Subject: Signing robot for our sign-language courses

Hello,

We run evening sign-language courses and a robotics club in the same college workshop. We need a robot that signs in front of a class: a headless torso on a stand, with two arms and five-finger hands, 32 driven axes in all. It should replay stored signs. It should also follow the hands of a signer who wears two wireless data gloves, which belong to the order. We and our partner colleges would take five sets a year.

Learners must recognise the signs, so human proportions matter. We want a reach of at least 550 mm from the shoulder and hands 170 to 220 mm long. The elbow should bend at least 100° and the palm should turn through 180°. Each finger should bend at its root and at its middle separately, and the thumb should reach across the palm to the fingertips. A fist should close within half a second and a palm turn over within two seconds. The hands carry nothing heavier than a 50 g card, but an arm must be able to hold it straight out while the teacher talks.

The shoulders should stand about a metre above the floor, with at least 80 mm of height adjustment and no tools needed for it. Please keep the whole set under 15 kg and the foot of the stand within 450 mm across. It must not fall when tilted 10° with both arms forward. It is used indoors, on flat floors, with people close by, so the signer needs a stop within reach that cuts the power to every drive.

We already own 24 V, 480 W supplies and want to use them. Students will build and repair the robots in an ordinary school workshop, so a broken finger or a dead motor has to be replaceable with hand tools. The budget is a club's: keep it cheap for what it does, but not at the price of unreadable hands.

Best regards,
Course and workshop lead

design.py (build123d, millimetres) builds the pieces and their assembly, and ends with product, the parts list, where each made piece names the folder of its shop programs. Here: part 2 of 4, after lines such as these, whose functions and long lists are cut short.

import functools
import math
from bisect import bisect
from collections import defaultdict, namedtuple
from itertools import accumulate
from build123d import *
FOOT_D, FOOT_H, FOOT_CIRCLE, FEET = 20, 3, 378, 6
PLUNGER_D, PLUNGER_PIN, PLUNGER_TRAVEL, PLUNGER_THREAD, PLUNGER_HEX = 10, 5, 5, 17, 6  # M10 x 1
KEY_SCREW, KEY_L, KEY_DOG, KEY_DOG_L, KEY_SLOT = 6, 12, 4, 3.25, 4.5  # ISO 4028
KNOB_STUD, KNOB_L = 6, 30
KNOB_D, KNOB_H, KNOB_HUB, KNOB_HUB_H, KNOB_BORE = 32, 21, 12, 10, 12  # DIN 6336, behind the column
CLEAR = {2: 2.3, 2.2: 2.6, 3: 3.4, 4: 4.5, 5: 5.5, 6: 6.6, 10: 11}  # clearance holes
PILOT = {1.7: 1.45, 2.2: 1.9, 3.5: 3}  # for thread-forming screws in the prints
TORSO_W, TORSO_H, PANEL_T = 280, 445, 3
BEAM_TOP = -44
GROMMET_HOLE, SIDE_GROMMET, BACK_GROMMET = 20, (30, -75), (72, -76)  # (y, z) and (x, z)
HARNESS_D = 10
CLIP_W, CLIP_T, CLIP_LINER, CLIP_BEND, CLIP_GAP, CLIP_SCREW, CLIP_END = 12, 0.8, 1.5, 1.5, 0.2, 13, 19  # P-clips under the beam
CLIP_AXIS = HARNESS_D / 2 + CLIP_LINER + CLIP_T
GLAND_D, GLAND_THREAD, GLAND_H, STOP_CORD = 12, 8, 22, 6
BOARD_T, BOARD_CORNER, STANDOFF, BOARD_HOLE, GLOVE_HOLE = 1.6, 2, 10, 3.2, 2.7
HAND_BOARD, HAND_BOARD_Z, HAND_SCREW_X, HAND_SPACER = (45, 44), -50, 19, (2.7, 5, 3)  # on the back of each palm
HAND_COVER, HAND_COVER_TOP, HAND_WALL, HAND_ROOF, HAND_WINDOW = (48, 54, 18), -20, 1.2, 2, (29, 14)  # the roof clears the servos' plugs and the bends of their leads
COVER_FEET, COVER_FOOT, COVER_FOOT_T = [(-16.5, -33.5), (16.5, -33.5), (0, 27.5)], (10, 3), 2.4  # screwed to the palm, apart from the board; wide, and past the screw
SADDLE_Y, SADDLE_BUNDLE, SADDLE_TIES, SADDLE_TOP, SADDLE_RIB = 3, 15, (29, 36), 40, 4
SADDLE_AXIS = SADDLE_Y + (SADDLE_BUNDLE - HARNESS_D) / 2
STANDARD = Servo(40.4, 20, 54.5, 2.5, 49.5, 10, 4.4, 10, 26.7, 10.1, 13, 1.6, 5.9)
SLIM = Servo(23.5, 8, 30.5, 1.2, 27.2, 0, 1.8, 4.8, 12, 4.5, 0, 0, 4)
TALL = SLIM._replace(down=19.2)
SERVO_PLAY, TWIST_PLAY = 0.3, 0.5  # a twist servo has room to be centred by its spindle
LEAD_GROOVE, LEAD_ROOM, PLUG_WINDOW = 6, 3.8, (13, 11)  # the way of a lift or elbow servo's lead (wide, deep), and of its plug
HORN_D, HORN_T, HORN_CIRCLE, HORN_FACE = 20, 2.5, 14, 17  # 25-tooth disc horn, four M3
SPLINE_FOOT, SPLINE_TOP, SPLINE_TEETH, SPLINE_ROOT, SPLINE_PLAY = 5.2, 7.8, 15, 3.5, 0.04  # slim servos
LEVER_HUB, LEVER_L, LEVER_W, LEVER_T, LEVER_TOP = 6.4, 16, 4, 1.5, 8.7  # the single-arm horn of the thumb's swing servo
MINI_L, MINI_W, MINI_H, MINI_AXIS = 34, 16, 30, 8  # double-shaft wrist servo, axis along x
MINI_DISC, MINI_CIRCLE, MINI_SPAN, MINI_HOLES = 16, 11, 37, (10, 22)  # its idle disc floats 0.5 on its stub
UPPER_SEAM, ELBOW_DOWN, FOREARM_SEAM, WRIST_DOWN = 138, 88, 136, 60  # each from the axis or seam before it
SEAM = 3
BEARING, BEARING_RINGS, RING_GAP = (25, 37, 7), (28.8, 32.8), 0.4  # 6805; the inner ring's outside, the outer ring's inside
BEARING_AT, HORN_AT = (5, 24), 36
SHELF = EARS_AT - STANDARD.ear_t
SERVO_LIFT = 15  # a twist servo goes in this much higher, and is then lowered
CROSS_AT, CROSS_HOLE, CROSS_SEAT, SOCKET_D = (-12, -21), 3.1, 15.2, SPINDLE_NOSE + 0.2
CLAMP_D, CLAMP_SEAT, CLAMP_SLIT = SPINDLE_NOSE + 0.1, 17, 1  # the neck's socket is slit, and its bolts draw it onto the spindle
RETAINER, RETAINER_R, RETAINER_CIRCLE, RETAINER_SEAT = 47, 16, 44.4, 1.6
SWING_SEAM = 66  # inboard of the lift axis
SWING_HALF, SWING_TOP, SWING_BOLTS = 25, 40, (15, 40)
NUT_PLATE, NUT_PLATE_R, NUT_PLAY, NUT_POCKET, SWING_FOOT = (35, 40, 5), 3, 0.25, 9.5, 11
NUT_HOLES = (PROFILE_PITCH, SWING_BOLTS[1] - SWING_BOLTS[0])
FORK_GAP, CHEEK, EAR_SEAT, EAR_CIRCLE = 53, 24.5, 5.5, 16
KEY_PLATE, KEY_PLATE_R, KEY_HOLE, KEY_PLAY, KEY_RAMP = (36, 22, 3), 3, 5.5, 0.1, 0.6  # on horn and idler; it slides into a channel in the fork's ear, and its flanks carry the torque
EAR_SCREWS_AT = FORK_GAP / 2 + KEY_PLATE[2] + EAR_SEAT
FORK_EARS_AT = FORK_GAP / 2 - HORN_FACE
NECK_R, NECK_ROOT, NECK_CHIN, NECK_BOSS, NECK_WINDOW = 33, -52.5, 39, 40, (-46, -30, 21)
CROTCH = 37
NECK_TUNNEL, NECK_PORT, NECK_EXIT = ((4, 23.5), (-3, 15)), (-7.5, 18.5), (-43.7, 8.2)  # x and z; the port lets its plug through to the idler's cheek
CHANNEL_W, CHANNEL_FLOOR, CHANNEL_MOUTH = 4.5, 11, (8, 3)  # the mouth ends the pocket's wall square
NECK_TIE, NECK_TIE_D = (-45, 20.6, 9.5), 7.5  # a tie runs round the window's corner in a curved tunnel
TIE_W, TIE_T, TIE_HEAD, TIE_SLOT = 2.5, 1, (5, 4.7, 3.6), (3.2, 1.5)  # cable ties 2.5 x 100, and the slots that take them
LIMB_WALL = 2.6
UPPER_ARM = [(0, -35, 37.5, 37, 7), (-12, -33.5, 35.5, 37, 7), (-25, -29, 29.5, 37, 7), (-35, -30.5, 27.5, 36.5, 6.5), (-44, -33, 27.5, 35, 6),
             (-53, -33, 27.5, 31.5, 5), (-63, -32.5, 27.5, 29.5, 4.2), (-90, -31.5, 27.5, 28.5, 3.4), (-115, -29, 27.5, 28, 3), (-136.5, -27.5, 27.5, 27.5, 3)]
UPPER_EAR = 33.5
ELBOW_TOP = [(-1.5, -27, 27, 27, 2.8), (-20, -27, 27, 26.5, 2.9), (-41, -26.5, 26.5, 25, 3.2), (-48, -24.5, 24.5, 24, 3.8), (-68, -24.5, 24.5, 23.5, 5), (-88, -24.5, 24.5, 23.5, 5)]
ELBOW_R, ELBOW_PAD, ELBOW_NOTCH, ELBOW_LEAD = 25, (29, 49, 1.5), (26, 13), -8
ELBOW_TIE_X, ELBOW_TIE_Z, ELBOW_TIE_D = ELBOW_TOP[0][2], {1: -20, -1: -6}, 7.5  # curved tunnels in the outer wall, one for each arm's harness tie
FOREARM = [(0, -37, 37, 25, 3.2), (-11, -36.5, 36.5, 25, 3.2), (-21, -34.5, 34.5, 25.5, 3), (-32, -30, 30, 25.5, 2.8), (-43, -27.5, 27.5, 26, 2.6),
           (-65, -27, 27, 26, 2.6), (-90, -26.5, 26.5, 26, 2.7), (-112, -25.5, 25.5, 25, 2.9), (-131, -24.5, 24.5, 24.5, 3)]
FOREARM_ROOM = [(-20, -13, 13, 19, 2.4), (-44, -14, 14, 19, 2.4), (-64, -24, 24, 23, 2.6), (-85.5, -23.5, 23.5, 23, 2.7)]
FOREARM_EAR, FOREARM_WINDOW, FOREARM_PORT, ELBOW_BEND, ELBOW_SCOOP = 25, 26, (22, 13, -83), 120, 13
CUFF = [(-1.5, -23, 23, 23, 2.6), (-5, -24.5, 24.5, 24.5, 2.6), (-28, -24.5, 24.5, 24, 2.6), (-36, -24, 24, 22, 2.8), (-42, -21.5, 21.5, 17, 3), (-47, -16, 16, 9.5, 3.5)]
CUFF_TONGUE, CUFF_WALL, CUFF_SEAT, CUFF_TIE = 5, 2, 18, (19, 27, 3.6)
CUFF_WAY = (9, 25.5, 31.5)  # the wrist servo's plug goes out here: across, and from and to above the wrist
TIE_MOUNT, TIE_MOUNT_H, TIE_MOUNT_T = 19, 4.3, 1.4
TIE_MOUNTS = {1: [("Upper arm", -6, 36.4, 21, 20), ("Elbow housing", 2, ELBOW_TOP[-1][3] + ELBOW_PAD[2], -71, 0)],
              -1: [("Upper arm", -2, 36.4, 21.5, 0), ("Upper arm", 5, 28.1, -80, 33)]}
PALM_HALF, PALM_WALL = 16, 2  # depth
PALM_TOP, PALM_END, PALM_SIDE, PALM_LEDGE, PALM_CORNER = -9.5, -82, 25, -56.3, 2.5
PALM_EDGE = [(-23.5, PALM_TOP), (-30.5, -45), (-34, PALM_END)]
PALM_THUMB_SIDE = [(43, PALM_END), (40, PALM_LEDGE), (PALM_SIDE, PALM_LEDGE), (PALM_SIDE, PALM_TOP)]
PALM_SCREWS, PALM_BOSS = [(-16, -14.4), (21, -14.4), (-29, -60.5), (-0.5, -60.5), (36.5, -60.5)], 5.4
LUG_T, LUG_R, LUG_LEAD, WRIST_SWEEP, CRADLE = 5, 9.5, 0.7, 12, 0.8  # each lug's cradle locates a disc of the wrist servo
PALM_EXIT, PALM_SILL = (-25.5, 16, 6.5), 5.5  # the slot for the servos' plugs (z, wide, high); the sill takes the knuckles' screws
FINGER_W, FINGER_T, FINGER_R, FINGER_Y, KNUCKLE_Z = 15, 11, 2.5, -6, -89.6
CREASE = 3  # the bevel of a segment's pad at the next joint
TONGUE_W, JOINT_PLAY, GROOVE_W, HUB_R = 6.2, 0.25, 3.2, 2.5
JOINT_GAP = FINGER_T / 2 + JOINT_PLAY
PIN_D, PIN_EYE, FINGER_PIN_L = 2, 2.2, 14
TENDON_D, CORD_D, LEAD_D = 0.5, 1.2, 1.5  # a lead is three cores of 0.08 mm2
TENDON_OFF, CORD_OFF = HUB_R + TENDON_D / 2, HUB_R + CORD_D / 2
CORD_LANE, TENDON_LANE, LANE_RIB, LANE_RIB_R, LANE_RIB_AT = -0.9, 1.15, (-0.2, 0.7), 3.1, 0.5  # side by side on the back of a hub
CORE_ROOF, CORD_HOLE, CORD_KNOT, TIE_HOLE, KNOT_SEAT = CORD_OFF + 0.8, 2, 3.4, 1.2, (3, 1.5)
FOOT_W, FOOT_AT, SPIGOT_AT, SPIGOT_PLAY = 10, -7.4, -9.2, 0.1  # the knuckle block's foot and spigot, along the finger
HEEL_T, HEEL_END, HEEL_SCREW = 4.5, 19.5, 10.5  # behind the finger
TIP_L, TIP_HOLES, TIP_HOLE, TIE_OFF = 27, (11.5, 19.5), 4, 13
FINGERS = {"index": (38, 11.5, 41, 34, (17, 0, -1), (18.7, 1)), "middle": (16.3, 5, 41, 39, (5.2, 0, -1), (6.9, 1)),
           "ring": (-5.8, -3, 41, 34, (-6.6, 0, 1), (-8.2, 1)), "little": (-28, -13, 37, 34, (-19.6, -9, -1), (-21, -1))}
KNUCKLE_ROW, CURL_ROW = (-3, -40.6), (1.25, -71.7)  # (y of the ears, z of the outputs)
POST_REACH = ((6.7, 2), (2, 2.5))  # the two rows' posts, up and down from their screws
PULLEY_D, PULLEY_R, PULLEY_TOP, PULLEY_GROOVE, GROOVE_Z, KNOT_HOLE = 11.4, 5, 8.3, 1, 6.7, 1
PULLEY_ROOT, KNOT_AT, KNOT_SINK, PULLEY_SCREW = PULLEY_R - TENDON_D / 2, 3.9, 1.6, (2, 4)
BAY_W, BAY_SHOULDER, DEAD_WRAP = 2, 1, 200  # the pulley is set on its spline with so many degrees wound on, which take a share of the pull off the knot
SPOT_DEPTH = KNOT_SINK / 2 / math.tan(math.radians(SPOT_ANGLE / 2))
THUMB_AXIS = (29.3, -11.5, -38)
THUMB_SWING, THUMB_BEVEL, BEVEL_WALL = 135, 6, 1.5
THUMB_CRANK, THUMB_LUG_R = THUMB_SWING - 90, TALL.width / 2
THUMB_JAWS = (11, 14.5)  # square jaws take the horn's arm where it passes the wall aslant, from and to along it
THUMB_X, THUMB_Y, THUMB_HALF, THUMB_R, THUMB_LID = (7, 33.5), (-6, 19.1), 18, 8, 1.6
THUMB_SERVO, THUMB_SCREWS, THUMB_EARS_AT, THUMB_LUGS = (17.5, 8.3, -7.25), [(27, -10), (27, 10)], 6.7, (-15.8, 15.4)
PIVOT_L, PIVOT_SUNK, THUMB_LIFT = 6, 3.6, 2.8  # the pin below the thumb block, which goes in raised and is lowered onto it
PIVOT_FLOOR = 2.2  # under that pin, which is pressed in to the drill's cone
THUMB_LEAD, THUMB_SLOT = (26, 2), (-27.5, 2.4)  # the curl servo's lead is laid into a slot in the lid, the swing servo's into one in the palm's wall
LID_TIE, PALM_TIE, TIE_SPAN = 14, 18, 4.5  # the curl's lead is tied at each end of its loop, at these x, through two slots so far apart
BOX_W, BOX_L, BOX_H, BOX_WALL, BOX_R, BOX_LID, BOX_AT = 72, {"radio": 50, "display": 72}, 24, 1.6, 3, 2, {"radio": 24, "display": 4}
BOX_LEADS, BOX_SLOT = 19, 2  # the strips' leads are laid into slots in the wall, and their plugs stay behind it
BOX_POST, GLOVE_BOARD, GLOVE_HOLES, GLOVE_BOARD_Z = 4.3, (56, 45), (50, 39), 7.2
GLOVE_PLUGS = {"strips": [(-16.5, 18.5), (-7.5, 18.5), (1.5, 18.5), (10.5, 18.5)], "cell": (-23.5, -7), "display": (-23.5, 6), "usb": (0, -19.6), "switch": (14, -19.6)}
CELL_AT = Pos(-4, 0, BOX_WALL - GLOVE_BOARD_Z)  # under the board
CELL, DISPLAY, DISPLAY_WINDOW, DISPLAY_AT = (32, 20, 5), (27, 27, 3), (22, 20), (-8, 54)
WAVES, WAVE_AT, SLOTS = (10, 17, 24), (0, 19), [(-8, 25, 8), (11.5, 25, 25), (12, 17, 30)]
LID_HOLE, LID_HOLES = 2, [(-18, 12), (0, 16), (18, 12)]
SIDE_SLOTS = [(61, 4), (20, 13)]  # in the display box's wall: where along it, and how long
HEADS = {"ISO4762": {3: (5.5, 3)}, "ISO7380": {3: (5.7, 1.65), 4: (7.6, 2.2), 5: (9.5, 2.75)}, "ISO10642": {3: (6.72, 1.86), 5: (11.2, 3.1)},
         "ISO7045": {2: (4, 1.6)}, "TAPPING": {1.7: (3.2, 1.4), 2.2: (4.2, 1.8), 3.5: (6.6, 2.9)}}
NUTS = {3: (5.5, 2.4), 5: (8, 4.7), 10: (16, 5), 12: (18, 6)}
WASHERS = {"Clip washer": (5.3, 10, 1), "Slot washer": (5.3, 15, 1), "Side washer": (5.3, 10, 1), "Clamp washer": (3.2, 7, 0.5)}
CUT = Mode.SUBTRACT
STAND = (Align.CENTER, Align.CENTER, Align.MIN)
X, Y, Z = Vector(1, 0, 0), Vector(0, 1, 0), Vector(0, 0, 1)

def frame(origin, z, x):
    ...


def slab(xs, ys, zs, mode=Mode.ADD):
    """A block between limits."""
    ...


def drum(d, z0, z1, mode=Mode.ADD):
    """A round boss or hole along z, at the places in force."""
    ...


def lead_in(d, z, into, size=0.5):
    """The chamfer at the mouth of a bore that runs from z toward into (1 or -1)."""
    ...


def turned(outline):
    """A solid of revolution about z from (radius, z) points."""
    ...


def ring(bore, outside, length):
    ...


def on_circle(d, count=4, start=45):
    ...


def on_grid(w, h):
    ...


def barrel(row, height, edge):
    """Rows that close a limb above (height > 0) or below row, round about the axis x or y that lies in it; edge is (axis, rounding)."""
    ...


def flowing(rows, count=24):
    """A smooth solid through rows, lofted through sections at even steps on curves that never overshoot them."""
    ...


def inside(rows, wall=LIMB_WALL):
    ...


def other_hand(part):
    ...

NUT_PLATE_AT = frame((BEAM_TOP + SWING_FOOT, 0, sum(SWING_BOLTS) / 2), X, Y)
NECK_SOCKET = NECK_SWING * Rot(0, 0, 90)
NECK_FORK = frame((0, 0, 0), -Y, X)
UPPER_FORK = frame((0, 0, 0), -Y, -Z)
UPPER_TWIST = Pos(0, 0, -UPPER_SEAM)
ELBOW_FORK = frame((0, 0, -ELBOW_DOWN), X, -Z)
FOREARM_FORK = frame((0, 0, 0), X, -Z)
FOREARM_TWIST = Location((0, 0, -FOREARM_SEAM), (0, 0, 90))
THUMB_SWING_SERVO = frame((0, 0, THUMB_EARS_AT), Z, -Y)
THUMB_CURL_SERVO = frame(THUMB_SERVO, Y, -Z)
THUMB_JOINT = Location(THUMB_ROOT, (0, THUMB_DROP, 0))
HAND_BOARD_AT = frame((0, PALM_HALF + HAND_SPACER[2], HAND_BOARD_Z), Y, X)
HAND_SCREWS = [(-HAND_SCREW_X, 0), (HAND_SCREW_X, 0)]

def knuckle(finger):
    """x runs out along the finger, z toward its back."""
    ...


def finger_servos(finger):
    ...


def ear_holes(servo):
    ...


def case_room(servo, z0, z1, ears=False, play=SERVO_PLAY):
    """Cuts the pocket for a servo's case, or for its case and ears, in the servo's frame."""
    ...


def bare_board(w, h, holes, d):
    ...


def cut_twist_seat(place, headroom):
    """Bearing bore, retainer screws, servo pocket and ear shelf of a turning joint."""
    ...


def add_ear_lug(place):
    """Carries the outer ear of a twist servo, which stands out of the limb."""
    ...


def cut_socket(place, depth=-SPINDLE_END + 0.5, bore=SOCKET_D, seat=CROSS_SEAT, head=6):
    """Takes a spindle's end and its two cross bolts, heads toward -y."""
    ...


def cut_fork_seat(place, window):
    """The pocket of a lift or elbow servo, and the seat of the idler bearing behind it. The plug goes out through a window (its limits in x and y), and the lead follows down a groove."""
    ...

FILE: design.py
def cut_ears(place):
    """Both ears of a fork, whose tips are toward -x: a flared channel takes a key plate up to its end, and four screws hold it there."""
    end, half, floor = KEY_PLATE[0] / 2, (KEY_PLATE[1] + KEY_PLAY) / 2, FORK_GAP / 2 + KEY_PLATE[2]
    for ear in (place, place * Rot(180, 0, 0)):
        with BuildSketch(Plane(ear).offset(floor)) as channel:
            Polygon((end, -half), (end, half), (-end, half), (-2 * end, half + end), (-2 * end, -half - end), (-end, -half), align=None)
            fillet(channel.vertices().group_by(Axis.X)[-1], KEY_PLATE_R - 1)
        extrude(channel.sketch, amount=-2 * KEY_PLATE[2], mode=CUT)
        with BuildSketch(Plane(ear * Location(Plane.XZ))) as ramp:
            Polygon((-end, floor - 1), (-end, floor), (-2 * end, floor + KEY_RAMP), (-2 * end, floor - 1), align=None)
        extrude(ramp.sketch, amount=half, both=True, mode=CUT)
        with Locations(ear):
            drum(KEY_HOLE, 0, FORK_GAP, CUT)
            with Locations(*[(x, y, EAR_SCREWS_AT + 5) for x, y in on_circle(EAR_CIRCLE, start=0)]):
                CounterBoreHole(CLEAR[3] / 2, 3, 5, EAR_SEAT + 6)


def neck_tie_at(cheek):
    x, y, z = NECK_TIE
    return frame((x, cheek * y, z), Y, X)


def elbow_tie_at(side):
    return Pos(ELBOW_TIE_X, 0, ELBOW_TIE_Z[side])


def tie_mount_at(side, x, depth, z, turn):
    """In its link; the right arm is turned half round."""
    return frame((x, -side * depth, z), -Y * side, X * side) * Rot(0, 0, turn)


# ---------------------------------------------------------------- Arm: both arms take the same prints, the one turned half round

def make_swing_housing():
    with BuildPart() as housing:
        with BuildSketch(Plane.XY.offset(BEARING_AT[0])) as outline:
            with Locations((BEAM_TOP, 0)):
                Rectangle(SWING_TOP - BEAM_TOP, 2 * SWING_HALF, align=(Align.MIN, Align.CENTER))
            fillet(outline.vertices().group_by(Axis.X)[-1], 14)
            fillet(outline.vertices().group_by(Axis.X)[0], 3)
        extrude(amount=SHELF - BEARING_AT[0])
        cut_twist_seat(Location(), STANDARD.down)
        half, end = (size / 2 + NUT_PLAY for size in NUT_PLATE[:2])
        with Locations(NUT_PLATE_AT):  # the plate slides in from the bearings' end, up to the pocket's floor
            slab((-half, half), (-SHELF, end), (0, NUT_POCKET), CUT)
            with Locations(*on_grid(*NUT_HOLES)):
                drum(CLEAR[5], -SWING_FOOT, 0, CUT)
        with BuildSketch(Plane.XY.offset(BEARING_AT[0])), Locations((BEAM_TOP + SWING_FOOT + NUT_POCKET / 2, 0)):
            Rectangle(NUT_POCKET + 1, 2 * half + 1)
        extrude(amount=1, taper=45, mode=CUT)
    return housing.part


def make_nut_plate():
    with BuildPart() as plate:
        with BuildSketch():
            RectangleRounded(*NUT_PLATE[:2], NUT_PLATE_R)
        extrude(amount=NUT_PLATE[2])
        with Locations(*on_grid(*NUT_HOLES)):
            Hole(5 / 2)  # M5
    return plate.part


def make_neck():
    """Turns on the swing spindle and holds the lift servo; origin on the lift axis."""
    step = -CROTCH - 1
    with BuildPart() as neck:
        with BuildSketch(Plane.XZ):
            with BuildLine():
                Polyline((0, -NECK_R), (step + 4, -NECK_R), (step, -NECK_CHIN), (NECK_ROOT, -NECK_CHIN), (NECK_ROOT, NECK_R), (0, NECK_R))
                ThreePointArc((0, NECK_R), (NECK_R, 0), (0, -NECK_R))
            make_face()
        extrude(amount=CHEEK, both=True)
        with BuildSketch(Plane.YZ) as across:
            with Locations((0, (NECK_R - NECK_CHIN) / 2)):
                Rectangle(2 * CHEEK, NECK_R + NECK_CHIN)
            fillet(across.vertices().group_by(Axis.Y)[0], 12)
            fillet(across.vertices().group_by(Axis.Y)[-1], 6)
        extrude(amount=SWING_SEAM, both=True, mode=Mode.INTERSECT)
        with Locations(NECK_SOCKET):
            drum(NECK_BOSS, -SEAM / 2, -SWING_SEAM - NECK_ROOT)
        cut_socket(NECK_SOCKET, bore=CLAMP_D, seat=CLAMP_SEAT, head=WASHERS["Clamp washer"][1] + 0.5)
        cut_fork_seat(NECK_FORK, NECK_TUNNEL)
        x0, x1, high = NECK_WINDOW
        slab((x0, x1), (-CHEEK, -FORK_EARS_AT), (-high / 2, high / 2), CUT)
        slab((x0, x1 + 1), (0, CHEEK), (-high / 2, high / 2), CUT)
        slab((-SWING_SEAM, x0 + 1), (-CHEEK, CHEEK), (-CLAMP_SLIT / 2, CLAMP_SLIT / 2), CUT)
        with BuildSketch(Plane.XZ.offset(CHEEK)) as hollows:  # above and below the servo, behind the fork's ear
            Circle(NECK_R - 5)
            Rectangle(2 * NECK_R, STANDARD.width + 6, mode=CUT)
            fillet(hollows.vertices(), 2)
        extrude(amount=LIMB_WALL - 2 * CHEEK, mode=CUT)
        with BuildSketch(Plane.XZ), Locations(NECK_PORT):
            RectangleRounded(*PLUG_WINDOW, 1)
        extrude(amount=-CHEEK, mode=CUT)
        for cheek in (-1, 1):  # each arm uses the one at its back
            with BuildSketch(Plane.XZ.offset(-cheek * CHANNEL_FLOOR)):
                SlotCenterPoint((Vector(NECK_PORT) + Vector(NECK_EXIT)) / 2, NECK_EXIT, CHANNEL_W)
                with Locations((x1, STANDARD.width / 2 + SERVO_PLAY)):
                    Rectangle(*CHANNEL_MOUTH, align=Align.MIN)
            extrude(amount=-cheek * CHEEK, mode=CUT)
            with Locations(neck_tie_at(cheek) * Pos(0, 0, -TIE_SLOT[0] / 2)):
                add(ring(NECK_TIE_D, NECK_TIE_D + 2 * TIE_SLOT[1], TIE_SLOT[0]), mode=CUT)
    return neck.part


def make_upper_arm():
    with BuildPart() as arm:
        add(flowing(barrel(UPPER_ARM[0], UPPER_EAR, ("y", 5)) + UPPER_ARM, 34))
        slab((-50, 50), (-FORK_GAP / 2, FORK_GAP / 2), (-CROTCH, 50), CUT)
        room = [(1 - CROTCH, -27, 24.5, 25, 4), (-63, -29.5, 24.7, 26, 4), (SHELF - UPPER_SEAM, -28.5, 24.7, 25.7, 3.4)]
        add(flowing(room, 8), mode=CUT)
        add_ear_lug(UPPER_TWIST)
        with BuildSketch(Plane(UPPER_TWIST)):
            RectangleRounded(RETAINER + 0.6, RETAINER + 0.6, RETAINER_R)
        extrude(amount=BEARING_AT[0], mode=CUT)
        cut_twist_seat(UPPER_TWIST, STANDARD.down + SERVO_LIFT + 0.5)
        cut_ears(UPPER_FORK)
        with Locations(*[tie_mount_at(side, *at) for side, mounts in TIE_MOUNTS.items() for link, *at in mounts if link == "Upper arm"]):
            Box(TIE_MOUNT + 1, TIE_MOUNT + 1, TIE_MOUNT_H, align=STAND, mode=CUT)
    return arm.part


def make_elbow_housing():
    """Origin in the middle of the upper seam."""
    pad_w, pad_l, pad_t = ELBOW_PAD
    depth = ELBOW_TOP[-1][3]
    with BuildPart() as core:  # what stays inside the shell: socket, ribs and the servo's box
        drum(SOCKET_D + 2 * LIMB_WALL, 0, -ELBOW_DOWN / 2 - 2)
        slab((-5, 5), (-30, 30), (0, CROSS_AT[1] - 6))
        slab((-30, 30), (-1.5, 1.5), (0, -ELBOW_DOWN))
        slab((-30, 30), (-STANDARD.width / 2 - LIMB_WALL, STANDARD.width / 2 + LIMB_WALL), (-ELBOW_DOWN / 2, -2 * ELBOW_DOWN))
    with BuildPart() as housing:
        add(flowing(ELBOW_TOP + barrel(ELBOW_TOP[-1], -ELBOW_R, ("x", 8)), 32))
        with BuildSketch(Plane.XZ.offset(depth - 3)):
            with Locations((0, -ELBOW_DOWN - 7)):
                RectangleRounded(pad_w, pad_l, 9, align=(Align.CENTER, Align.MIN))
        extrude(amount=3 + pad_t)
        add(flowing(inside([(0, *ELBOW_TOP[0][1:]), *ELBOW_TOP[1:]]), 12) - core.part, mode=CUT)
        cut_socket(Location(), ELBOW_DOWN / 2 - 1)
        cut_fork_seat(ELBOW_FORK, ((0, 2 * ELBOW_R), (-PLUG_WINDOW[0] / 2, PLUG_WINDOW[0] / 2)))
        with BuildSketch(Plane.XZ.offset(-STANDARD.width / 2 - LIMB_WALL)):  # the notch in the back
            with Locations((0, -ELBOW_DOWN - ELBOW_NOTCH[1])):
                RectangleRounded(ELBOW_NOTCH[0], 2 * ELBOW_R, 6, align=(Align.CENTER, Align.MAX))
        extrude(amount=-ELBOW_R, mode=CUT)
        with Locations(*[elbow_tie_at(side) * Pos(0, 0, -TIE_SLOT[0] / 2) for side in ELBOW_TIE_Z]):
            add(ring(ELBOW_TIE_D, ELBOW_TIE_D + 2 * TIE_SLOT[1], TIE_SLOT[0]), mode=CUT)
    return housing.part


def make_forearm():
    """Origin on the elbow axis."""
    with BuildPart() as arm:
        add(flowing(barrel(FOREARM[0], FOREARM_EAR, ("x", 10)) + FOREARM, 34))
        slab((-FORK_GAP / 2, FORK_GAP / 2), (-50, 50), (0, 50), CUT)
        for bend in (ELBOW_BEND, -ELBOW_BEND):  # the room that the elbow housing takes, bent fully either way
            with BuildSketch(Plane.XY.rotated((bend, 0, 0))):
                RectangleRounded(FORK_GAP, 2 * ELBOW_R + 3, ELBOW_SCOOP)
            extrude(amount=ELBOW_DOWN, both=True, mode=CUT)
        add(flowing(FOREARM_ROOM, 10), mode=CUT)
        slab((-FOREARM_WINDOW / 2, FOREARM_WINDOW / 2), (0, 40), (0, SHELF - FOREARM_SEAM), CUT)
        add_ear_lug(FOREARM_TWIST)
        cut_twist_seat(FOREARM_TWIST, STANDARD.down + SERVO_LIFT + 0.5)
        w, h, z = FOREARM_PORT
        slab((-w / 2, w / 2), (-40, -BEARING[1] / 2), (z - h / 2, z + h / 2), CUT)
        cut_ears(FOREARM_FORK)
    return arm.part


def make_cuff():
    """Origin in the middle of the forearm's seam."""
    w, d = MINI_H / 2 + SERVO_PLAY, MINI_W / 2 + SERVO_PLAY
    wrist = frame((0, 0, -WRIST_DOWN), X, Y)
    with BuildPart() as cuff:
        add(flowing(CUFF, 20))
        with BuildSketch(Plane.XY.offset(CUFF_TONGUE - WRIST_DOWN)):
            RectangleRounded(2 * (w + CUFF_WALL), 2 * (d + CUFF_WALL), 3)
        extrude(amount=16)
        cut_socket(Location(), WRIST_DOWN / 2 + 5)
        slab((-w, w), (-d, d), (-WRIST_DOWN, MINI_L - MINI_AXIS + SERVO_PLAY - WRIST_DOWN), CUT)
        with Locations(wrist):
            drum(MINI_DISC + 2, -MINI_SPAN, MINI_SPAN, CUT)
        with Locations(wrist, wrist * Rot(0, 180, 0)):
            drum(2 * PALM_HALF + 3, MINI_SPAN / 2 - CRADLE - 0.35, MINI_SPAN, CUT)  # the palm's lugs swing here
            with Locations(*[(i * MINI_HOLES[0] / 2, MINI_HOLES[1]) for i in (-1, 1)]):
                drum(CLEAR[2], 0, CUFF_SEAT, CUT)
                drum(4.6, CUFF_SEAT, MINI_SPAN, CUT)
                slab((-2.3, 2.3), (-6, 0), (CUFF_SEAT, MINI_SPAN), CUT)
        x, z, hole = CUFF_TIE
        with Locations(frame((x, 0, z - WRIST_DOWN), Y, X)):
            Hole(hole / 2)  # for the harness's tie
        wide, *highs = CUFF_WAY
        slab((0, MINI_SPAN), (-wide / 2, wide / 2), [z - WRIST_DOWN for z in highs], CUT)
    return cuff.part


# ---------------------------------------------------------------- Hand

def finger_bar(x0, x1):
    with BuildPart() as bar:
        with BuildSketch(Plane.YZ.offset(x0)) as outline:
            Rectangle(FINGER_W, FINGER_T)
            chamfer(outline.vertices().group_by(Axis.Y)[-1], 1)
            fillet(outline.vertices().group_by(Axis.Y)[0], FINGER_R)
        extrude(amount=x1 - x0)
    return bar.part


def tongue(on_its_back=False):
    """The grooved tongue of a finger joint, about its pin. Its square back corner and the fork's stop the joint straight."""
    half = FINGER_T / 2
    with BuildPart() as piece:
        with BuildSketch(Plane.XZ) as outline:
            Polygon((-JOINT_GAP - 1, -half), (half, -half), (half, half), (-JOINT_GAP - 1, half), align=None)
            fillet(outline.vertices().group_by(Axis.X)[-1].sort_by(Axis.Y)[0], half)
        extrude(amount=TONGUE_W / 2, both=True)
        with BuildSketch(Plane.XZ):
            Rectangle(3 * FINGER_T, 3 * FINGER_T)
            Circle(HUB_R, mode=CUT)
        extrude(amount=GROOVE_W / 2, both=True, mode=CUT)
        with Locations(frame((LANE_RIB_AT, 0, LANE_RIB_AT), Y, X)):
            drum(2 * LANE_RIB_R, *LANE_RIB)
        if on_its_back:  # the rib runs out to the back, so that it grows from the printer's bed
            slab((LANE_RIB_AT - LANE_RIB_R, LANE_RIB_AT + LANE_RIB_R), LANE_RIB, (LANE_RIB_AT, half))
        with Locations(frame((0, 0, 0), Y, X)):
            Hole(PIN_D / 2)  # the pin's grooves bite here
    return piece.part


def cut_fork_end():
    """The near end of a segment: two cheeks that turn on the pin."""
    half = FINGER_T / 2
    with BuildSketch(Plane.XZ) as corner:
        Rectangle(FINGER_T, FINGER_T, align=Align.MAX)
        Circle(half, mode=CUT)
    extrude(corner.sketch, amount=FINGER_W, both=True, mode=CUT)
    slab((-FINGER_T, JOINT_GAP), (-TONGUE_W / 2 - JOINT_PLAY, TONGUE_W / 2 + JOINT_PLAY), (-half, half), CUT)
    with Locations(frame((0, 0, 0), Y, X)):
        Hole(PIN_EYE / 2)


def cut_core(x0, x1, top=CORE_ROOF):
    """The way of tendons and cord; a tendon that bends a joint bears on its floor."""
    slab((x0, x1), (-GROOVE_W / 2, GROOVE_W / 2), (-TENDON_OFF - TENDON_D / 2, top), CUT)


def tie_offs(length, first):
    """Where tendons end in a segment, as (x, z): the one that bends it, and in a first segment the one that bends the tip."""
    return [(TIE_OFF, 0.8 - TENDON_OFF), *([(length - TIE_OFF, TENDON_OFF - 0.8)] if first else [])]


def segment(length, first=False):
    """From its own pin at the origin to the next; z is the finger's back."""
    with BuildPart() as piece:
        add(finger_bar(-FINGER_T / 2, length - JOINT_GAP))
        with BuildSketch(Plane.XZ.offset(TONGUE_W / 2), Plane.XZ.offset(-TONGUE_W / 2 - FINGER_W)), Locations((length - JOINT_GAP, -FINGER_T / 2)):
            RegularPolygon(CREASE, 4)
        extrude(amount=FINGER_W, mode=CUT)
        with Locations((length, 0, 0)):
            add(tongue(on_its_back=True))
        cut_fork_end()
        cut_core(0, length - JOINT_GAP)
        with Locations(*[frame((x, FINGER_W / 2, z), -Y, X) for x, z in tie_offs(length, first)]):  # each knot is sunk in the side
            drum(TIE_HOLE, 0, FINGER_W / 2, CUT)
            drum(KNOT_SEAT[0], 0, KNOT_SEAT[1], CUT)
    return piece.part


def make_first_segment():
    return segment(FINGERS["index"][2], first=True)


def make_short_first_segment():
    return segment(FINGERS["little"][2], first=True)


def make_middle_segment():
    return segment(FINGERS["index"][3])


def make_long_middle_segment():
    return segment(FINGERS["middle"][3])


def make_fingertip():
    with BuildPart() as tip:
        add(finger_bar(-FINGER_T / 2, TIP_L))
        for plane, width, radius in ((Plane.XY, FINGER_W + 0.2, 4), (Plane.XZ.shift_origin((0, 0, 1)), FINGER_T + 2.2, 4)):
            with BuildSketch(plane):
                RectangleRounded(2 * TIP_L - 0.2, width, radius)
            extrude(amount=FINGER_W, both=True, mode=Mode.INTERSECT)
        cut_fork_end()
        cut_core(0, TIP_HOLES[0])
        for zs in ((-TENDON_OFF - TENDON_D / 2, -1.5), (CORE_ROOF - 2, CORE_ROOF)):
            slab(TIP_HOLES, (-GROOVE_W / 2, GROOVE_W / 2), zs, CUT)
        with Locations(*[(x, 0) for x in TIP_HOLES]):
            Hole(TIP_HOLE / 2)  # tendon and cord are tied round the bridge between these
    return tip.part


def cut_cord_hole(depth):
    """Cords that start at a finger's root are knotted behind this hole."""
    with Locations(frame((0, 0, CORD_KNOT), X, Y)):
        drum(CORD_HOLE, depth, -JOINT_GAP, CUT)


def make_knuckle_block():
    """A finger's root, about the knuckle's pin. It is drilled and pinned to its finger on the bench; a spigot and one screw hold it to the palm."""
    half = FINGER_T / 2
    with BuildPart() as block:
        with BuildSketch(Plane.XZ):
            Polygon((FOOT_AT, -half), (-JOINT_GAP, -half), (-JOINT_GAP, half + 1), (FOOT_AT + HEEL_T, half + 2.5), (FOOT_AT + HEEL_T, HEEL_END), (FOOT_AT, HEEL_END), align=None)
        extrude(amount=FOOT_W / 2, both=True)
        with BuildSketch(Plane.XY) as spigot:
            with Locations((SPIGOT_AT, 0)):
                Rectangle(FOOT_AT - SPIGOT_AT, TONGUE_W, align=(Align.MIN, Align.CENTER))
            chamfer(spigot.vertices().group_by(Axis.X)[0], 0.4)
        extrude(amount=half, both=True)
        add(tongue())
        cut_core(SPIGOT_AT, -JOINT_GAP, CORD_KNOT - CORD_HOLE)
        cut_cord_hole(SPIGOT_AT)
        with Locations(frame((0, 0, HEEL_SCREW), X, Y)):
            Hole(CLEAR[2.2] / 2)
    return block.part


def add_knuckle_seat(place):
    """A pad square to the finger, with the window for its block's spigot and the pilot of its screw."""
    half, foot, spigot = FINGER_T / 2, FOOT_W / 2, TONGUE_W / 2 + SPIGOT_PLAY
    with Locations(place):
        slab((FOOT_AT - 1.6, FOOT_AT), (-foot, foot), (-half - 1.8, HEEL_END))
        slab((FOOT_AT, 0), (-foot - 0.3, foot + 0.3), (-half - 0.3, HEEL_END + 0.3), CUT)
        slab((SPIGOT_AT - 1.5, FOOT_AT), (-spigot, spigot), (-half - SPIGOT_PLAY, half + SPIGOT_PLAY), CUT)
        with Locations(frame((FOOT_AT, 0, HEEL_SCREW), -X, Y)):
            drum(PILOT[2.2], 0, PALM_SILL + 2, CUT)


def add_servo_posts(place, height, *reach):
    """Two posts under a slim servo's ears. They reach out from their screws, one at least into a wall, which takes the tendon's pull."""
    with Locations(place):
        for at, out, length in zip(ear_holes(SLIM), (-1, 1), reach):
            with Locations(at):
                slab((-2 * out, length * out), (-2.5, 2.5), (-height, 0))
                drum(PILOT[1.7], -6, 0, CUT)
        case_room(SLIM, -SLIM.down - SERVO_PLAY, 1)


def palm_outline():
    with BuildSketch() as outline:
        with BuildLine():
            ThreePointArc(*PALM_EDGE)
            Polyline(PALM_EDGE[-1], *PALM_THUMB_SIDE, PALM_EDGE[0])
        make_face()
        fillet(outline.vertices().group_by(Axis.Y)[0], PALM_CORNER)
    return outline.sketch

@functools.cache
def make_left_palm():
    front, back = PALM_WALL - PALM_HALF, PALM_HALF - PALM_WALL
    face = Plane.XZ.offset(-front)
    thumb, disc = Pos(THUMB_AXIS), MINI_DISC / 2 + 0.1
    with BuildPart() as palm:
        with BuildSketch(face):
            add(palm_outline())
        extrude(amount=front - PALM_HALF)
        chamfer(palm.edges().group_by(Axis.Y)[-1], 2)
        with BuildSketch(face):
            add(palm_outline())
            offset(amount=-PALM_WALL, kind=Kind.INTERSECTION)
            Rectangle(4 * PALM_SIDE, 2 * (WRIST_SWEEP + PALM_WALL), mode=CUT)
            with Locations(*PALM_SCREWS):
                RectangleRounded(PALM_BOSS, PALM_BOSS, 0.6, mode=CUT)
        extrude(amount=front - back, mode=CUT)
        with Locations(frame((0, 0, 0), X, Y)):
            drum(2 * WRIST_SWEEP, CRADLE - MINI_SPAN / 2, MINI_SPAN / 2 - CRADLE, CUT)
        with BuildSketch(Plane.YZ.offset(MINI_SPAN / 2 - CRADLE), Plane.YZ.offset(-MINI_SPAN / 2 - LUG_T)):  # wrist lugs
            Circle(LUG_R)
            Polygon((front + 1, PALM_TOP - 1), (back - 1, PALM_TOP - 1), (LUG_R * 0.95, LUG_R * 0.3), (-LUG_R * 0.95, LUG_R * 0.3), align=None)
            with Locations(*on_circle(MINI_CIRCLE)):
                Circle(CLEAR[2] / 2, mode=CUT)
        extrude(amount=LUG_T + CRADLE)
        with BuildSketch(Plane.YZ):  # the cradles open upward, wider than the discs
            Circle(disc)
            Polygon((-disc, 0), (disc, 0), (disc + 1, 3), (disc + 1, LUG_R), (-disc - 1, LUG_R), (-disc - 1, 3), align=None)
        extrude(amount=MINI_SPAN / 2, both=True, mode=CUT)
        with BuildSketch(Plane.XY.offset(LUG_R)):
            Rectangle(MINI_SPAN + 2 * LUG_LEAD, 4 * LUG_R)
        extrude(amount=-3 * LUG_LEAD, taper=20, mode=CUT)
        slab((PALM_EDGE[-1][0] + PALM_WALL / 2, PALM_THUMB_SIDE[0][0] - PALM_WALL / 2), (CURL_ROW[0] + 0.25, back), (PALM_END + PALM_WALL, PALM_END + PALM_SILL))
        with Locations(HAND_BOARD_AT * Pos(0, 0, -HAND_SPACER[2])), Locations(*HAND_SCREWS, *COVER_FEET):
            drum(PALM_BOSS, -9, -1)
        for finger in FINGERS:
            for place, reach in zip(finger_servos(finger), POST_REACH):
                add_servo_posts(place, back - place.position.Y + 0.5, *reach)
        for finger in FINGERS:
            add_knuckle_seat(knuckle(finger))
        with Locations(thumb):  # the swing servo's pocket, and the boss of the thumb's pivot
            ledge = PALM_LEDGE - THUMB_AXIS[2]
            slab((-TALL.width / 2 - 1, TALL.width / 2 + 2), (5, PALM_HALF - 1 - THUMB_AXIS[1]), (ledge - 1, THUMB_EARS_AT))
            slab((-2.7, 2.7), (front - THUMB_AXIS[1], back - THUMB_AXIS[1]), (ledge - PIVOT_SUNK - PIVOT_FLOOR, ledge - 1))
            drum(PIN_D, ledge - PIVOT_SUNK, ledge, CUT)
            with Locations(Rot(0, 0, THUMB_CRANK)):  # the lower lug passes under the servo
                slab((0, THUMB_HALF), (-THUMB_LUG_R - 0.4, THUMB_LUG_R + 0.4), (ledge, THUMB_EARS_AT - TALL.down), CUT)
            with Locations(THUMB_SWING_SERVO):
                case_room(TALL, -TALL.down, 1)
                with Locations(ear_holes(TALL)[0]):
                    drum(PILOT[1.7], -6, 0, CUT)
        z, wide = THUMB_SLOT
        slab((PALM_SIDE - PALM_WALL - 1, PALM_SIDE + 1), (front, back), (z - wide / 2, z + wide / 2), CUT)  # its lead is laid in from the open side
        with Locations(*[frame((x, front, z), Y, X) for x, z in PALM_SCREWS]):
            drum(PILOT[2.2], 0, 10, CUT)
        with Locations(HAND_BOARD_AT * Pos(0, 0, -HAND_SPACER[2])), Locations(*HAND_SCREWS, *COVER_FEET):
            drum(PILOT[2.2], -7.75, 0, CUT)
        with BuildSketch(Plane.XZ.offset(-back)), Locations((0, PALM_EXIT[0])):
            SlotOverall(*PALM_EXIT[1:])
            with Locations((PALM_TIE, 0)), GridLocations(0, TIE_SPAN, 1, 2):
                Rectangle(*TIE_SLOT)
        extrude(amount=-PALM_WALL, mode=CUT)
    return palm.part


def make_right_palm():
    return other_hand(make_left_palm())


def make_palm_cover():
    """A flat plate, which the other hand takes turned over."""
    with BuildPart() as cover:
        with BuildSketch():
            add(palm_outline())
            with Locations(*PALM_SCREWS):
                Circle(CLEAR[2.2] / 2, mode=CUT)
        extrude(amount=PALM_WALL / 2, both=True)
    return cover.part


def make_hand_cover():
    """Over the hand board, in the board's frame. It stands on the palm, so that no pull on the harness reaches plug or board."""
    (w, length, high), rim = HAND_COVER, -HAND_SPACER[2]
    middle, roof, post = HAND_BOARD_Z - HAND_COVER_TOP + length / 2, rim + high, SADDLE_BUNDLE / 2 + TIE_T
    with BuildPart() as cover:
        with BuildSketch(Plane.XY.offset(rim)), Locations((0, middle)):
            RectangleRounded(w, length, 3)
        extrude(amount=high)
        chamfer(cover.edges().group_by(Axis.Z)[-1], 0.6)
        with BuildSketch(Plane.XY.offset(rim)):
            for x, y in COVER_FEET:
                with Locations((x, y / 2)):
                    RectangleRounded(COVER_FOOT[0], abs(y) + 2 * COVER_FOOT[1], 2)
        extrude(amount=COVER_FOOT_T)
        with BuildSketch(Plane.XY.offset(rim)), Locations((0, middle)):
            RectangleRounded(w - 2 * HAND_WALL, length - 2 * HAND_WALL, 3 - HAND_WALL)
        extrude(amount=high - HAND_ROOF, mode=CUT)
        with Locations(*COVER_FEET):
            Hole(CLEAR[2.2] / 2)
        with BuildSketch(Plane.XY.offset(roof)):
            with Locations((0, SADDLE_AXIS)):
                Circle(post)
            Rectangle(*HAND_WINDOW, mode=CUT)
            with Locations((0, SADDLE_Y)):
                Circle(HARNESS_D / 2, mode=CUT)
        extrude(amount=SADDLE_TOP - roof)
        chamfer(cover.edges().group_by(Axis.Z)[-1], 0.6)
        with Locations(*[(0, SADDLE_AXIS, z) for z in SADDLE_TIES]):
            groove = TIE_SLOT[0] / 2
            add(turned([(post - TIE_T, -groove), (post + 1, -groove), (post + 1, groove + TIE_T + 1), (post - TIE_T, groove)]), mode=CUT)
        with BuildSketch(Plane.YZ):
            back = SADDLE_AXIS + post - 1
            Polygon((back, roof), (middle + length / 2 - 1, roof), (back, SADDLE_TIES[0] - TIE_SLOT[0]), align=None)
        extrude(amount=SADDLE_RIB / 2, both=True)
        with BuildSketch():
            RectangleRounded(*HAND_WINDOW, 1)
        extrude(amount=roof, mode=CUT)
        with Locations((0, HAND_BOARD_Z - PALM_EXIT[0], rim)):  # the wrist's and the thumb's leads are laid in here
            slab((-w, w), (-2, 2), (0, 4), CUT)
    return cover.part


def thumb_outline():
    with BuildSketch() as outline:
        with Locations((THUMB_X[0], 0)):
            Rectangle(THUMB_X[1] - THUMB_X[0], 2 * THUMB_HALF, align=(Align.MIN, Align.CENTER))
        fillet(outline.vertices().group_by(Axis.X)[-1], THUMB_R)
    return outline.sketch


@functools.cache
def make_left_thumb_block():
    """Origin on the swing axis, at the thumb's height."""
    front, back = THUMB_Y
    corner = (THUMB_X[0], front)
    with BuildPart() as block:
        with BuildSketch(Plane.XZ.offset(-back)):
            add(thumb_outline())
        extrude(amount=back - front)
        chamfer(block.edges().group_by(Axis.Y)[0], 1)
        with Locations(THUMB_JOINT):
            add(finger_bar(-JOINT_GAP - 4, -JOINT_GAP))
            add(tongue())
        with BuildSketch(Plane.XZ.offset(-back)):
            add(thumb_outline())
            offset(amount=-PALM_WALL)
            Rectangle(2 * THUMB_X[0] + 7, 2 * THUMB_HALF, mode=CUT)
            with Locations(*[(x + 2.5, z + math.copysign(2.5, z)) for x, z in THUMB_SCREWS]):  # the screws' bosses fill the corners
                RectangleRounded(12, 12, 3.5, mode=CUT)
        extrude(amount=back - front - PALM_WALL, mode=CUT)
        with BuildSketch(), Locations(corner):
            behind = THUMB_BEVEL + BEVEL_WALL * math.sqrt(2)
            Polygon((1, 1), (behind - 1, 1), (1, behind - 1), align=None)
        extrude(amount=THUMB_HALF - 1, both=True)
        with BuildSketch(), Locations(corner):
            RegularPolygon(THUMB_BEVEL, 4)
        extrude(amount=THUMB_HALF, both=True, mode=CUT)
        for z0, z1 in ((-THUMB_HALF, THUMB_LUGS[0]), (THUMB_LUGS[1], THUMB_HALF)):
            with BuildSketch(Plane.XY.offset(z0)):
                SlotCenterPoint((X * LEVER_L / 2).rotate(Axis.Z, THUMB_CRANK), (0, 0), 2 * THUMB_LUG_R)
                with Locations((0, 0.7)):  # fills the crease at the lug's root
                    Rectangle(THUMB_X[0] + 1, THUMB_LUG_R, align=Align.MIN)
                Rectangle(2 * (THUMB_X[0] + 1), 2 * back, mode=Mode.INTERSECT)
            extrude(amount=z1 - z0)
        drum(PIN_EYE, -THUMB_HALF, 0, CUT)
        drum(CLEAR[2], 0, THUMB_HALF, CUT)
        key, sill = LEVER_W / 2 + 0.1, THUMB_LUGS[1] - LEVER_T - THUMB_LIFT - 0.3  # the horn's arm lies in this slot and turns the block
        with Locations(Rot(0, 0, THUMB_CRANK)):
            slab(THUMB_JAWS, (-THUMB_LUG_R, THUMB_LUG_R), (sill, THUMB_HALF - 1))
            slab((THUMB_LUG_R, LEVER_L + 1), (-key, key), (sill, THUMB_LUGS[1]), CUT)
        drum(17.2, THUMB_EARS_AT - 3.2, THUMB_EARS_AT + 2, CUT)  # clears the swing servo's front ear
        add_servo_posts(THUMB_CURL_SERVO, THUMB_SERVO[1] - front - 1, 3, 3)
        with Locations(THUMB_JOINT):
            slab((-JOINT_GAP - 5, -JOINT_GAP), (-GROOVE_W / 2, 4), (-TENDON_OFF - TENDON_D / 2, -1), CUT)
            cut_cord_hole(-JOINT_GAP - 5)
        with Locations(*[frame((x, back, z), -Y, X) for x, z in THUMB_SCREWS]):
            drum(PILOT[2.2], 0, 10, CUT)
    return block.part


def make_right_thumb_block():
    return other_hand(make_left_thumb_block())


def make_thumb_lid():
    with BuildPart() as lid:
        with BuildSketch():
            add(thumb_outline())
            with Locations(*THUMB_SCREWS):
                Circle(CLEAR[2.2] / 2, mode=CUT)
            with Locations(THUMB_LEAD):
                Circle(2, mode=CUT)
                Rectangle(THUMB_X[1], THUMB_SLOT[1], align=(Align.MIN, Align.CENTER), mode=CUT)
            with Locations((LID_TIE, THUMB_LEAD[1])), GridLocations(0, TIE_SPAN, 1, 2):
                Rectangle(*TIE_SLOT, mode=CUT)
        extrude(amount=THUMB_LID / 2, both=True)
    return lid.part


def serration(play=0):
    """The outline of a slim servo's 15-tooth spline."""
    pitch = 360 / SPLINE_TEETH
    return [((d + play) / 2 * math.cos(a := math.radians((k + share) * pitch)), (d + play) / 2 * math.sin(a))
            for k in range(SPLINE_TEETH) for share, d in ((-0.1, SLIM.spline), (0.1, SLIM.spline), (0.4, SPLINE_ROOT), (0.6, SPLINE_ROOT))]


def bay_arcs():
    """The middle lines of a pulley's bay, from the knot's hole round each shoulder to where that blends into the drum."""
    centre, radius = PULLEY_ROOT - BAY_SHOULDER, BAY_SHOULDER + BAY_W / 2
    angle = math.degrees(math.acos((KNOT_AT ** 2 + centre ** 2 - radius ** 2) / (2 * KNOT_AT * centre)))
    with BuildLine():
        return [RadiusArc((KNOT_AT, 0), (X * (centre + radius)).rotate(Axis.Z, hand * angle), -hand * radius) for hand in (1, -1)]


def make_tendon_pulley():
    rim, low, high = PULLEY_D / 2, GROOVE_Z - PULLEY_GROOVE / 2, GROOVE_Z + PULLEY_GROOVE / 2
    with BuildPart() as pulley:
        add(turned([(0, SPLINE_FOOT), (rim, SPLINE_FOOT), (rim, low), (PULLEY_ROOT, low), (PULLEY_ROOT, high), (rim, high), (rim, PULLEY_TOP), (0, PULLEY_TOP)]))
        with BuildSketch():
            Polygon(*serration(SPLINE_PLAY), align=None)
        extrude(amount=PULLEY_TOP, mode=CUT)
        with BuildSketch():
            SlotCenterPoint((rim, 0), (KNOT_AT, 0), BAY_W)
            for arc in bay_arcs():
                SlotArc(arc, BAY_W)
        extrude(amount=high, mode=CUT)
        with Locations((KNOT_AT, 0)):
            Hole(KNOT_HOLE / 2)
            lead_in(KNOT_HOLE, PULLEY_TOP, -1, (KNOT_SINK - KNOT_HOLE) / 2)
            with Locations((0, 0, high)):
                Cone(KNOT_SINK / 2, 0, SPOT_DEPTH, align=STAND, mode=CUT)
    return pulley.part


# ---------------------------------------------------------------- Glove boxes: origin in the middle of the wrist end

def box_posts(kind):
    return [(x, y + BOX_L[kind] / 2) for x, y in on_grid(BOX_W - 2 * BOX_POST, BOX_L[kind] - 2 * BOX_POST)]


GLOVE_BOARD_AT = Pos(0, BOX_WALL + 0.5 + GLOVE_BOARD[1] / 2, GLOVE_BOARD_Z)


def glove_box(kind):
    length = BOX_L[kind]
    with BuildPart() as box:
        with BuildSketch(), Locations((0, length / 2)):
            RectangleRounded(BOX_W, length, BOX_R)
        extrude(amount=BOX_H)
        with BuildSketch(Plane.XY.offset(BOX_WALL)):
            with Locations((0, length / 2)):
                RectangleRounded(BOX_W - 2 * BOX_WALL, length - 2 * BOX_WALL, BOX_R - BOX_WALL)
            with Locations(*box_posts(kind)):
                Rectangle(6, 6, mode=CUT)
        extrude(amount=BOX_H, mode=CUT)
        with Locations(*box_posts(kind)):
            drum(PILOT[2.2], BOX_H - 10, BOX_H, CUT)
        with Locations(GLOVE_BOARD_AT):
            with Locations(*on_grid(*GLOVE_HOLES)):
                drum(5, BOX_WALL - GLOVE_BOARD_Z, 0)
                drum(PILOT[2.2], BOX_WALL - GLOVE_BOARD_Z, 0, CUT)
            for name, w, zs in (("usb", 12, (-1.6, 7.4)), ("switch", 10, (0, 6))):  # room for a plug's grip and for a fingernail
                with Locations((GLOVE_PLUGS[name][0], -GLOVE_BOARD[1] / 2, 0)):
                    slab((-w / 2, w / 2), (-3, 0), zs, CUT)
        with BuildSketch(Plane(GLOVE_BOARD_AT * CELL_AT)):  # four corners hold the cell
            Rectangle(CELL[0] + 3, CELL[1] + 3)
            Rectangle(CELL[0] + 0.4, CELL[1] + 0.4, mode=CUT)
            Rectangle(CELL[0] + 3, CELL[1] - 8, mode=CUT)
            Rectangle(CELL[0] - 8, CELL[1] + 3, mode=CUT)
        extrude(amount=3)
        if kind == "display":
            for y, long in SIDE_SLOTS:
                slab((-BOX_W / 2, -BOX_W / 2 + BOX_WALL), (y - long / 2, y + long / 2), (BOX_H - 8, BOX_H - 6), CUT)
        with Locations(*[(x, length) for x, _ in GLOVE_PLUGS["strips"]]):
            slab((-BOX_SLOT / 2, BOX_SLOT / 2), (-BOX_WALL, 0), (BOX_LEADS - BOX_SLOT / 2, BOX_H), CUT)
    return box.part


def glove_lid(kind, openings):
    with BuildPart() as lid:
        with BuildSketch():
            with Locations((0, BOX_L[kind] / 2)):
                RectangleRounded(BOX_W, BOX_L[kind], BOX_R)
            with Locations(*box_posts(kind)):
                Circle(CLEAR[2.2] / 2, mode=CUT)
            add(openings, mode=CUT)
        extrude(amount=BOX_LID)
    return lid.part


def make_radio_box():
    return glove_box("radio")


def make_display_box():
    return glove_box("display")


def make_radio_lid():
    with BuildSketch() as waves:
        for radius in WAVES:
            SlotArc(Edge.make_circle(radius, Plane.XY.shift_origin((*WAVE_AT, 0)), 45, 135), 3)
        with Locations(*LID_HOLES):
            Circle(LID_HOLE / 2)
    return glove_lid("radio", waves.sketch)


def make_display_lid():
    with BuildSketch() as openings:
        with Locations(DISPLAY_AT):
            RectangleRounded(*DISPLAY_WINDOW, 1)
        for x, y, length in SLOTS:
            with Locations((x, y)):
                SlotOverall(length, 1.6)
    return glove_lid("display", openings.sketch)


def make_glove_board():
    return bare_board(*GLOVE_BOARD, on_grid(*GLOVE_HOLES), GLOVE_HOLE)


# ---------------------------------------------------------------- Bought parts

def servo_case(servo):
    middle = servo.axis - servo.length / 2
    with BuildPart() as case:
        with BuildSketch(Plane.XY.offset(-servo.down)), Locations((middle, 0)):
            RectangleRounded(servo.length, servo.width, servo.width / 20)
        extrude(amount=servo.down + servo.up)
        with BuildSketch():
            with Locations((middle, 0)):
                RectangleRounded(servo.ears, servo.width, 1.6 if servo.row else 3.5)
            with Locations(*ear_holes(servo)):
                Circle(servo.hole / 2, mode=CUT)
        extrude(amount=servo.ear_t)
        if servo.boss:
            drum(servo.boss, servo.up, servo.up + servo.boss_h)
        drum(servo.spline + 0.1, servo.up + servo.boss_h - 3, servo.up + servo.boss_h, CUT)
    return case.part


def make_horn_output():
    """A standard servo's spline with its aluminium disc horn and centre screw."""
    low, disc, spline = STANDARD.up + STANDARD.boss_h, HORN_FACE - HORN_T, STANDARD.spline / 2
    with BuildPart() as output:
        add(turned([(0, low - 2.9), (spline, low - 2.9), (spline, low + 0.6), (4.5, low + 0.6), (4.5, disc), (HORN_D / 2, disc), (HORN_D / 2, HORN_FACE),
                    (3, HORN_FACE), (3, HORN_FACE - 1.5), (2.7, HORN_FACE - 1.5), (2.2, HORN_FACE - 0.2), (0, HORN_FACE - 0.2)]))
        with Locations(*on_circle(HORN_CIRCLE)):
            Hole(3 / 2)
    return output.part


def make_spline_output():
    with BuildPart() as output:
        drum(SLIM.spline, SLIM.up - 2.9, SPLINE_FOOT)
        with BuildSketch(Plane.XY.offset(SPLINE_FOOT)):
            Polygon(*serration(), align=None)
        extrude(amount=SPLINE_TOP - SPLINE_FOOT)
        drum(2, SPLINE_TOP - 4, SPLINE_TOP, CUT)
    return output.part


def make_lever_output():
    """A slim servo's spline with its single-arm horn, which points along x."""
    with BuildPart() as output:
        drum(SLIM.spline, SLIM.up - 2.9, SPLINE_FOOT)
        drum(LEVER_HUB, SPLINE_FOOT, LEVER_TOP)
        with BuildSketch(Plane.XY.offset(LEVER_TOP)), Locations((LEVER_L / 2, 0)):
            RectangleRounded(LEVER_L, LEVER_W, 1)
        extrude(amount=-LEVER_T)
        drum(2, SPLINE_TOP - 4, SPLINE_TOP, CUT)
        drum(CLEAR[2], SPLINE_TOP, LEVER_TOP, CUT)
    return output.part


def make_wrist_servo_case():
    """Axis along z; the long end is toward +y."""
    with BuildPart() as case:
        with BuildSketch(), Locations((0, MINI_L / 2 - MINI_AXIS)):
            RectangleRounded(MINI_W, MINI_L, 2)
            with Locations((0, MINI_AXIS - MINI_L / 2)):
                Circle(2.55, mode=CUT)
            with Locations(*[(i * MINI_HOLES[0] / 2, MINI_HOLES[1] + MINI_AXIS - MINI_L / 2) for i in (-1, 1)]):
                Circle(1, mode=CUT)
        extrude(amount=MINI_H / 2, both=True)
    return case.part


def make_wrist_servo_output():
    near, far, r = MINI_H / 2 + 0.2, MINI_SPAN / 2, MINI_DISC / 2
    with BuildPart() as output:
        add(turned([(0, -far), (r, -far), (r, -near), (2.5, -near), (2.5, near), (r, near), (r, far), (0, far)]))
        with Locations(*on_circle(MINI_CIRCLE)):
            Hole(1)
    return output.part


def make_screw(standard, d, length):
    head, high = HEADS[standard][d]
    tip = [(0, -length), (0.2, -length), (d / 2, 0.8 * d - length)] if standard == "TAPPING" else [(0, -length), (0.38 * d, -length), (d / 2, 0.12 * d - length)]
    top = 0 if standard == "ISO10642" else high
    crown = {"ISO4762": [(d / 2, 0), (head / 2, 0), (head / 2, 0.9 * high), (0.45 * head, high)],
             "ISO7380": [(d / 2, 0), (head / 2, 0), (head / 2, 0.15 * high), (0.42 * head, 0.55 * high), (0.24 * head, high)],
             "ISO10642": [(d / 2, -high), (head / 2, 0)]}.get(standard, [(d / 2, 0), (head / 2, 0), (head / 2, 0.5 * high), (0.32 * head, high)])
    with BuildPart() as screw:
        add(turned([*tip, *crown, (0, top)]))
        with BuildSketch(Plane.XY.offset(top)):
            if standard in ("ISO7045", "TAPPING"):
                Rectangle(0.55 * head, 0.14 * head)
                Rectangle(0.14 * head, 0.55 * head)
            else:
                RegularPolygon((0.42 if standard == "ISO4762" else 0.32) * d, 6, major_radius=False)
        extrude(amount=-0.55 * high, mode=CUT)
    return screw.part


def make_pulley_screw():
    """A pan head with a washer forged under it."""
    with BuildPart() as screw:
        add(make_screw("ISO7045", *PULLEY_SCREW))
        drum(5.5, 0, 0.4)
    return screw.part


def hexagon(flats, bore, length):
    with BuildPart() as piece:
        with BuildSketch():
            RegularPolygon(flats / 2, 6, major_radius=False)
            Circle(bore / 2, mode=CUT)
        extrude(amount=length)
    return piece.part


def make_nut(d):
    return hexagon(NUTS[d][0], d, NUTS[d][1])


def make_lock_nut():
    with BuildPart() as nut:
        add(make_nut(3))
        add(turned([(1.5, NUTS[3][1]), (2.6, NUTS[3][1]), (2.6, 3.6), (2.2, 4), (1.5, 4)]))
    return nut.part


def make_pin(length, grooved=(1 / 3, 2 / 3)):
    """A grooved pin: the ridges beside its three grooves grip a hole of its own size."""
    r = PIN_D / 2
    with BuildPart() as pin:
        add(turned([(0, 0), (r - 0.2, 0), (r, 0.2), (r, length - 0.2), (r - 0.2, length), (0, length)]))
        with PolarLocations(r, 3):
            slab((-0.2, 0.2), (-0.1, 0.1), [share * length for share in grooved], CUT)
    return pin.part


def make_foot():
    return turned([(0, -FOOT_H), (FOOT_D / 2 - 1.6, -FOOT_H), (FOOT_D / 2, 0), (0, 0)])


def make_grommet():
    with BuildPart() as grommet:
        with Locations((0, 0, 1), (0, 0, -PANEL_T - 1)):
            Cylinder(GROMMET_HOLE / 2 + 2.5, 2)
        fillet(grommet.edges(), 0.8)
        drum(GROMMET_HOLE, -PANEL_T, 0)
        Hole(15 / 2)
    return grommet.part


def make_clip_band():
    """The harness runs along y, and the screw is at +x."""
    r, bend, upper = CLIP_AXIS - CLIP_T / 2, CLIP_BEND + CLIP_T / 2, 1.5 * CLIP_T + CLIP_GAP
    fall = math.degrees(math.asin((CLIP_AXIS - upper - bend) / (r + bend)))
    knee = (r + bend) * math.cos(math.radians(fall))
    with BuildPart() as band:
        with BuildLine(Plane.XZ) as path:
            Line((CLIP_END, CLIP_T / 2), (0, CLIP_T / 2))
            CenterArc((0, CLIP_AXIS), r, -90, -270 - fall)
            CenterArc((knee, upper + bend), bend, 180 - fall, 90 + fall)
            Line((knee, upper), (CLIP_END, upper))
        with BuildSketch(Plane((CLIP_END, 0, CLIP_T / 2), x_dir=Y, z_dir=-X)):
            Rectangle(CLIP_W, CLIP_T)
        sweep(path=path.line)
        with Locations((CLIP_SCREW, 0)):
            Hole(5.3 / 2)
        fillet(band.edges().filter_by(Axis.Z).group_by(Axis.X)[-1], 0.4 * CLIP_W)
    return band.part


def make_clip_liner():
    """A rubber channel that grips the band's edges; the screw presses its lips flat on the beam."""
    with BuildPart() as liner:
        with BuildSketch(Plane.YZ) as channel:
            with Locations((0, CLIP_LINER / 2)):
                Rectangle(CLIP_W + 2.4, 2 * CLIP_T + CLIP_LINER)
            with Locations((0, CLIP_T / 2)):
                Rectangle(CLIP_W + 0.1, CLIP_T + 0.1, mode=CUT)
            with Locations((0, -0.5)):
                Rectangle(CLIP_W - 4, 1.2, mode=CUT)
        extrude(amount=5.3)
        revolve(channel.sketch, axis=Axis((0, 0, CLIP_AXIS), Y), revolution_arc=285)
        split(bisect_by=Plane.XY)
    return liner.part


def make_star_knob():
    with BuildPart() as knob:
        with BuildSketch(Plane.XY.offset(KNOB_HUB_H)) as star:
            Circle(KNOB_D / 2)
            with PolarLocations(0.56 * KNOB_D, 7):
                Circle(0.15 * KNOB_D, mode=CUT)
            fillet(star.vertices(), 2)
        extrude(amount=KNOB_H - KNOB_HUB_H)
        drum(KNOB_HUB, 0, KNOB_HUB_H)
        drum(KNOB_STUD, 0, KNOB_BORE, CUT)
    return knob.part


def make_knob_stud():
    r = KNOB_STUD / 2
    return turned([(0, -KNOB_L), (r - 0.6, -KNOB_L), (r, 0.6 - KNOB_L), (r, 0), (0, 0)])


def make_key_screw():
    r, dog = KEY_SCREW / 2, KEY_DOG / 2
    with BuildPart() as screw:
        add(turned([(0, -KEY_L), (dog, -KEY_L), (dog, KEY_DOG_L - KEY_L), (r, KEY_DOG_L + 1 - KEY_L), (r, 0), (0, 0)]))
        with BuildSketch():
            RegularPolygon(1.5, 6, major_radius=False)
        extrude(amount=-3.5, mode=CUT)
    return screw.part


def make_plunger_body():
    with BuildPart() as body:
        add(hexagon(13, PLUNGER_PIN, PLUNGER_HEX))
        drum(PLUNGER_D, -PLUNGER_THREAD, 0)
        Hole(PLUNGER_PIN / 2 + 0.03)
    return body.part


def make_plunger_pin():
    r, tip, knob = PLUNGER_PIN / 2, -PLUNGER_THREAD - PLUNGER_TRAVEL, PLUNGER_HEX + 0.3
    return turned([(0, tip), (r - 0.4, tip), (r, tip + 0.4), (r, knob), (6.5, knob), (6.8, knob + 6), (10.5, knob + 12), (10.5, knob + 15), (6, knob + 19), (0, knob + 20)])


def make_gland():
    with BuildPart() as gland:
        add(hexagon(15, STOP_CORD, 3.5))
        add(turned([(0, -GLAND_THREAD), (6, -GLAND_THREAD), (6, 5.5), (8.4, 5.5), (8.4, 16), (6, GLAND_H), (0, GLAND_H)]))
        Hole(STOP_CORD / 2 + 0.25)
    return gland.part
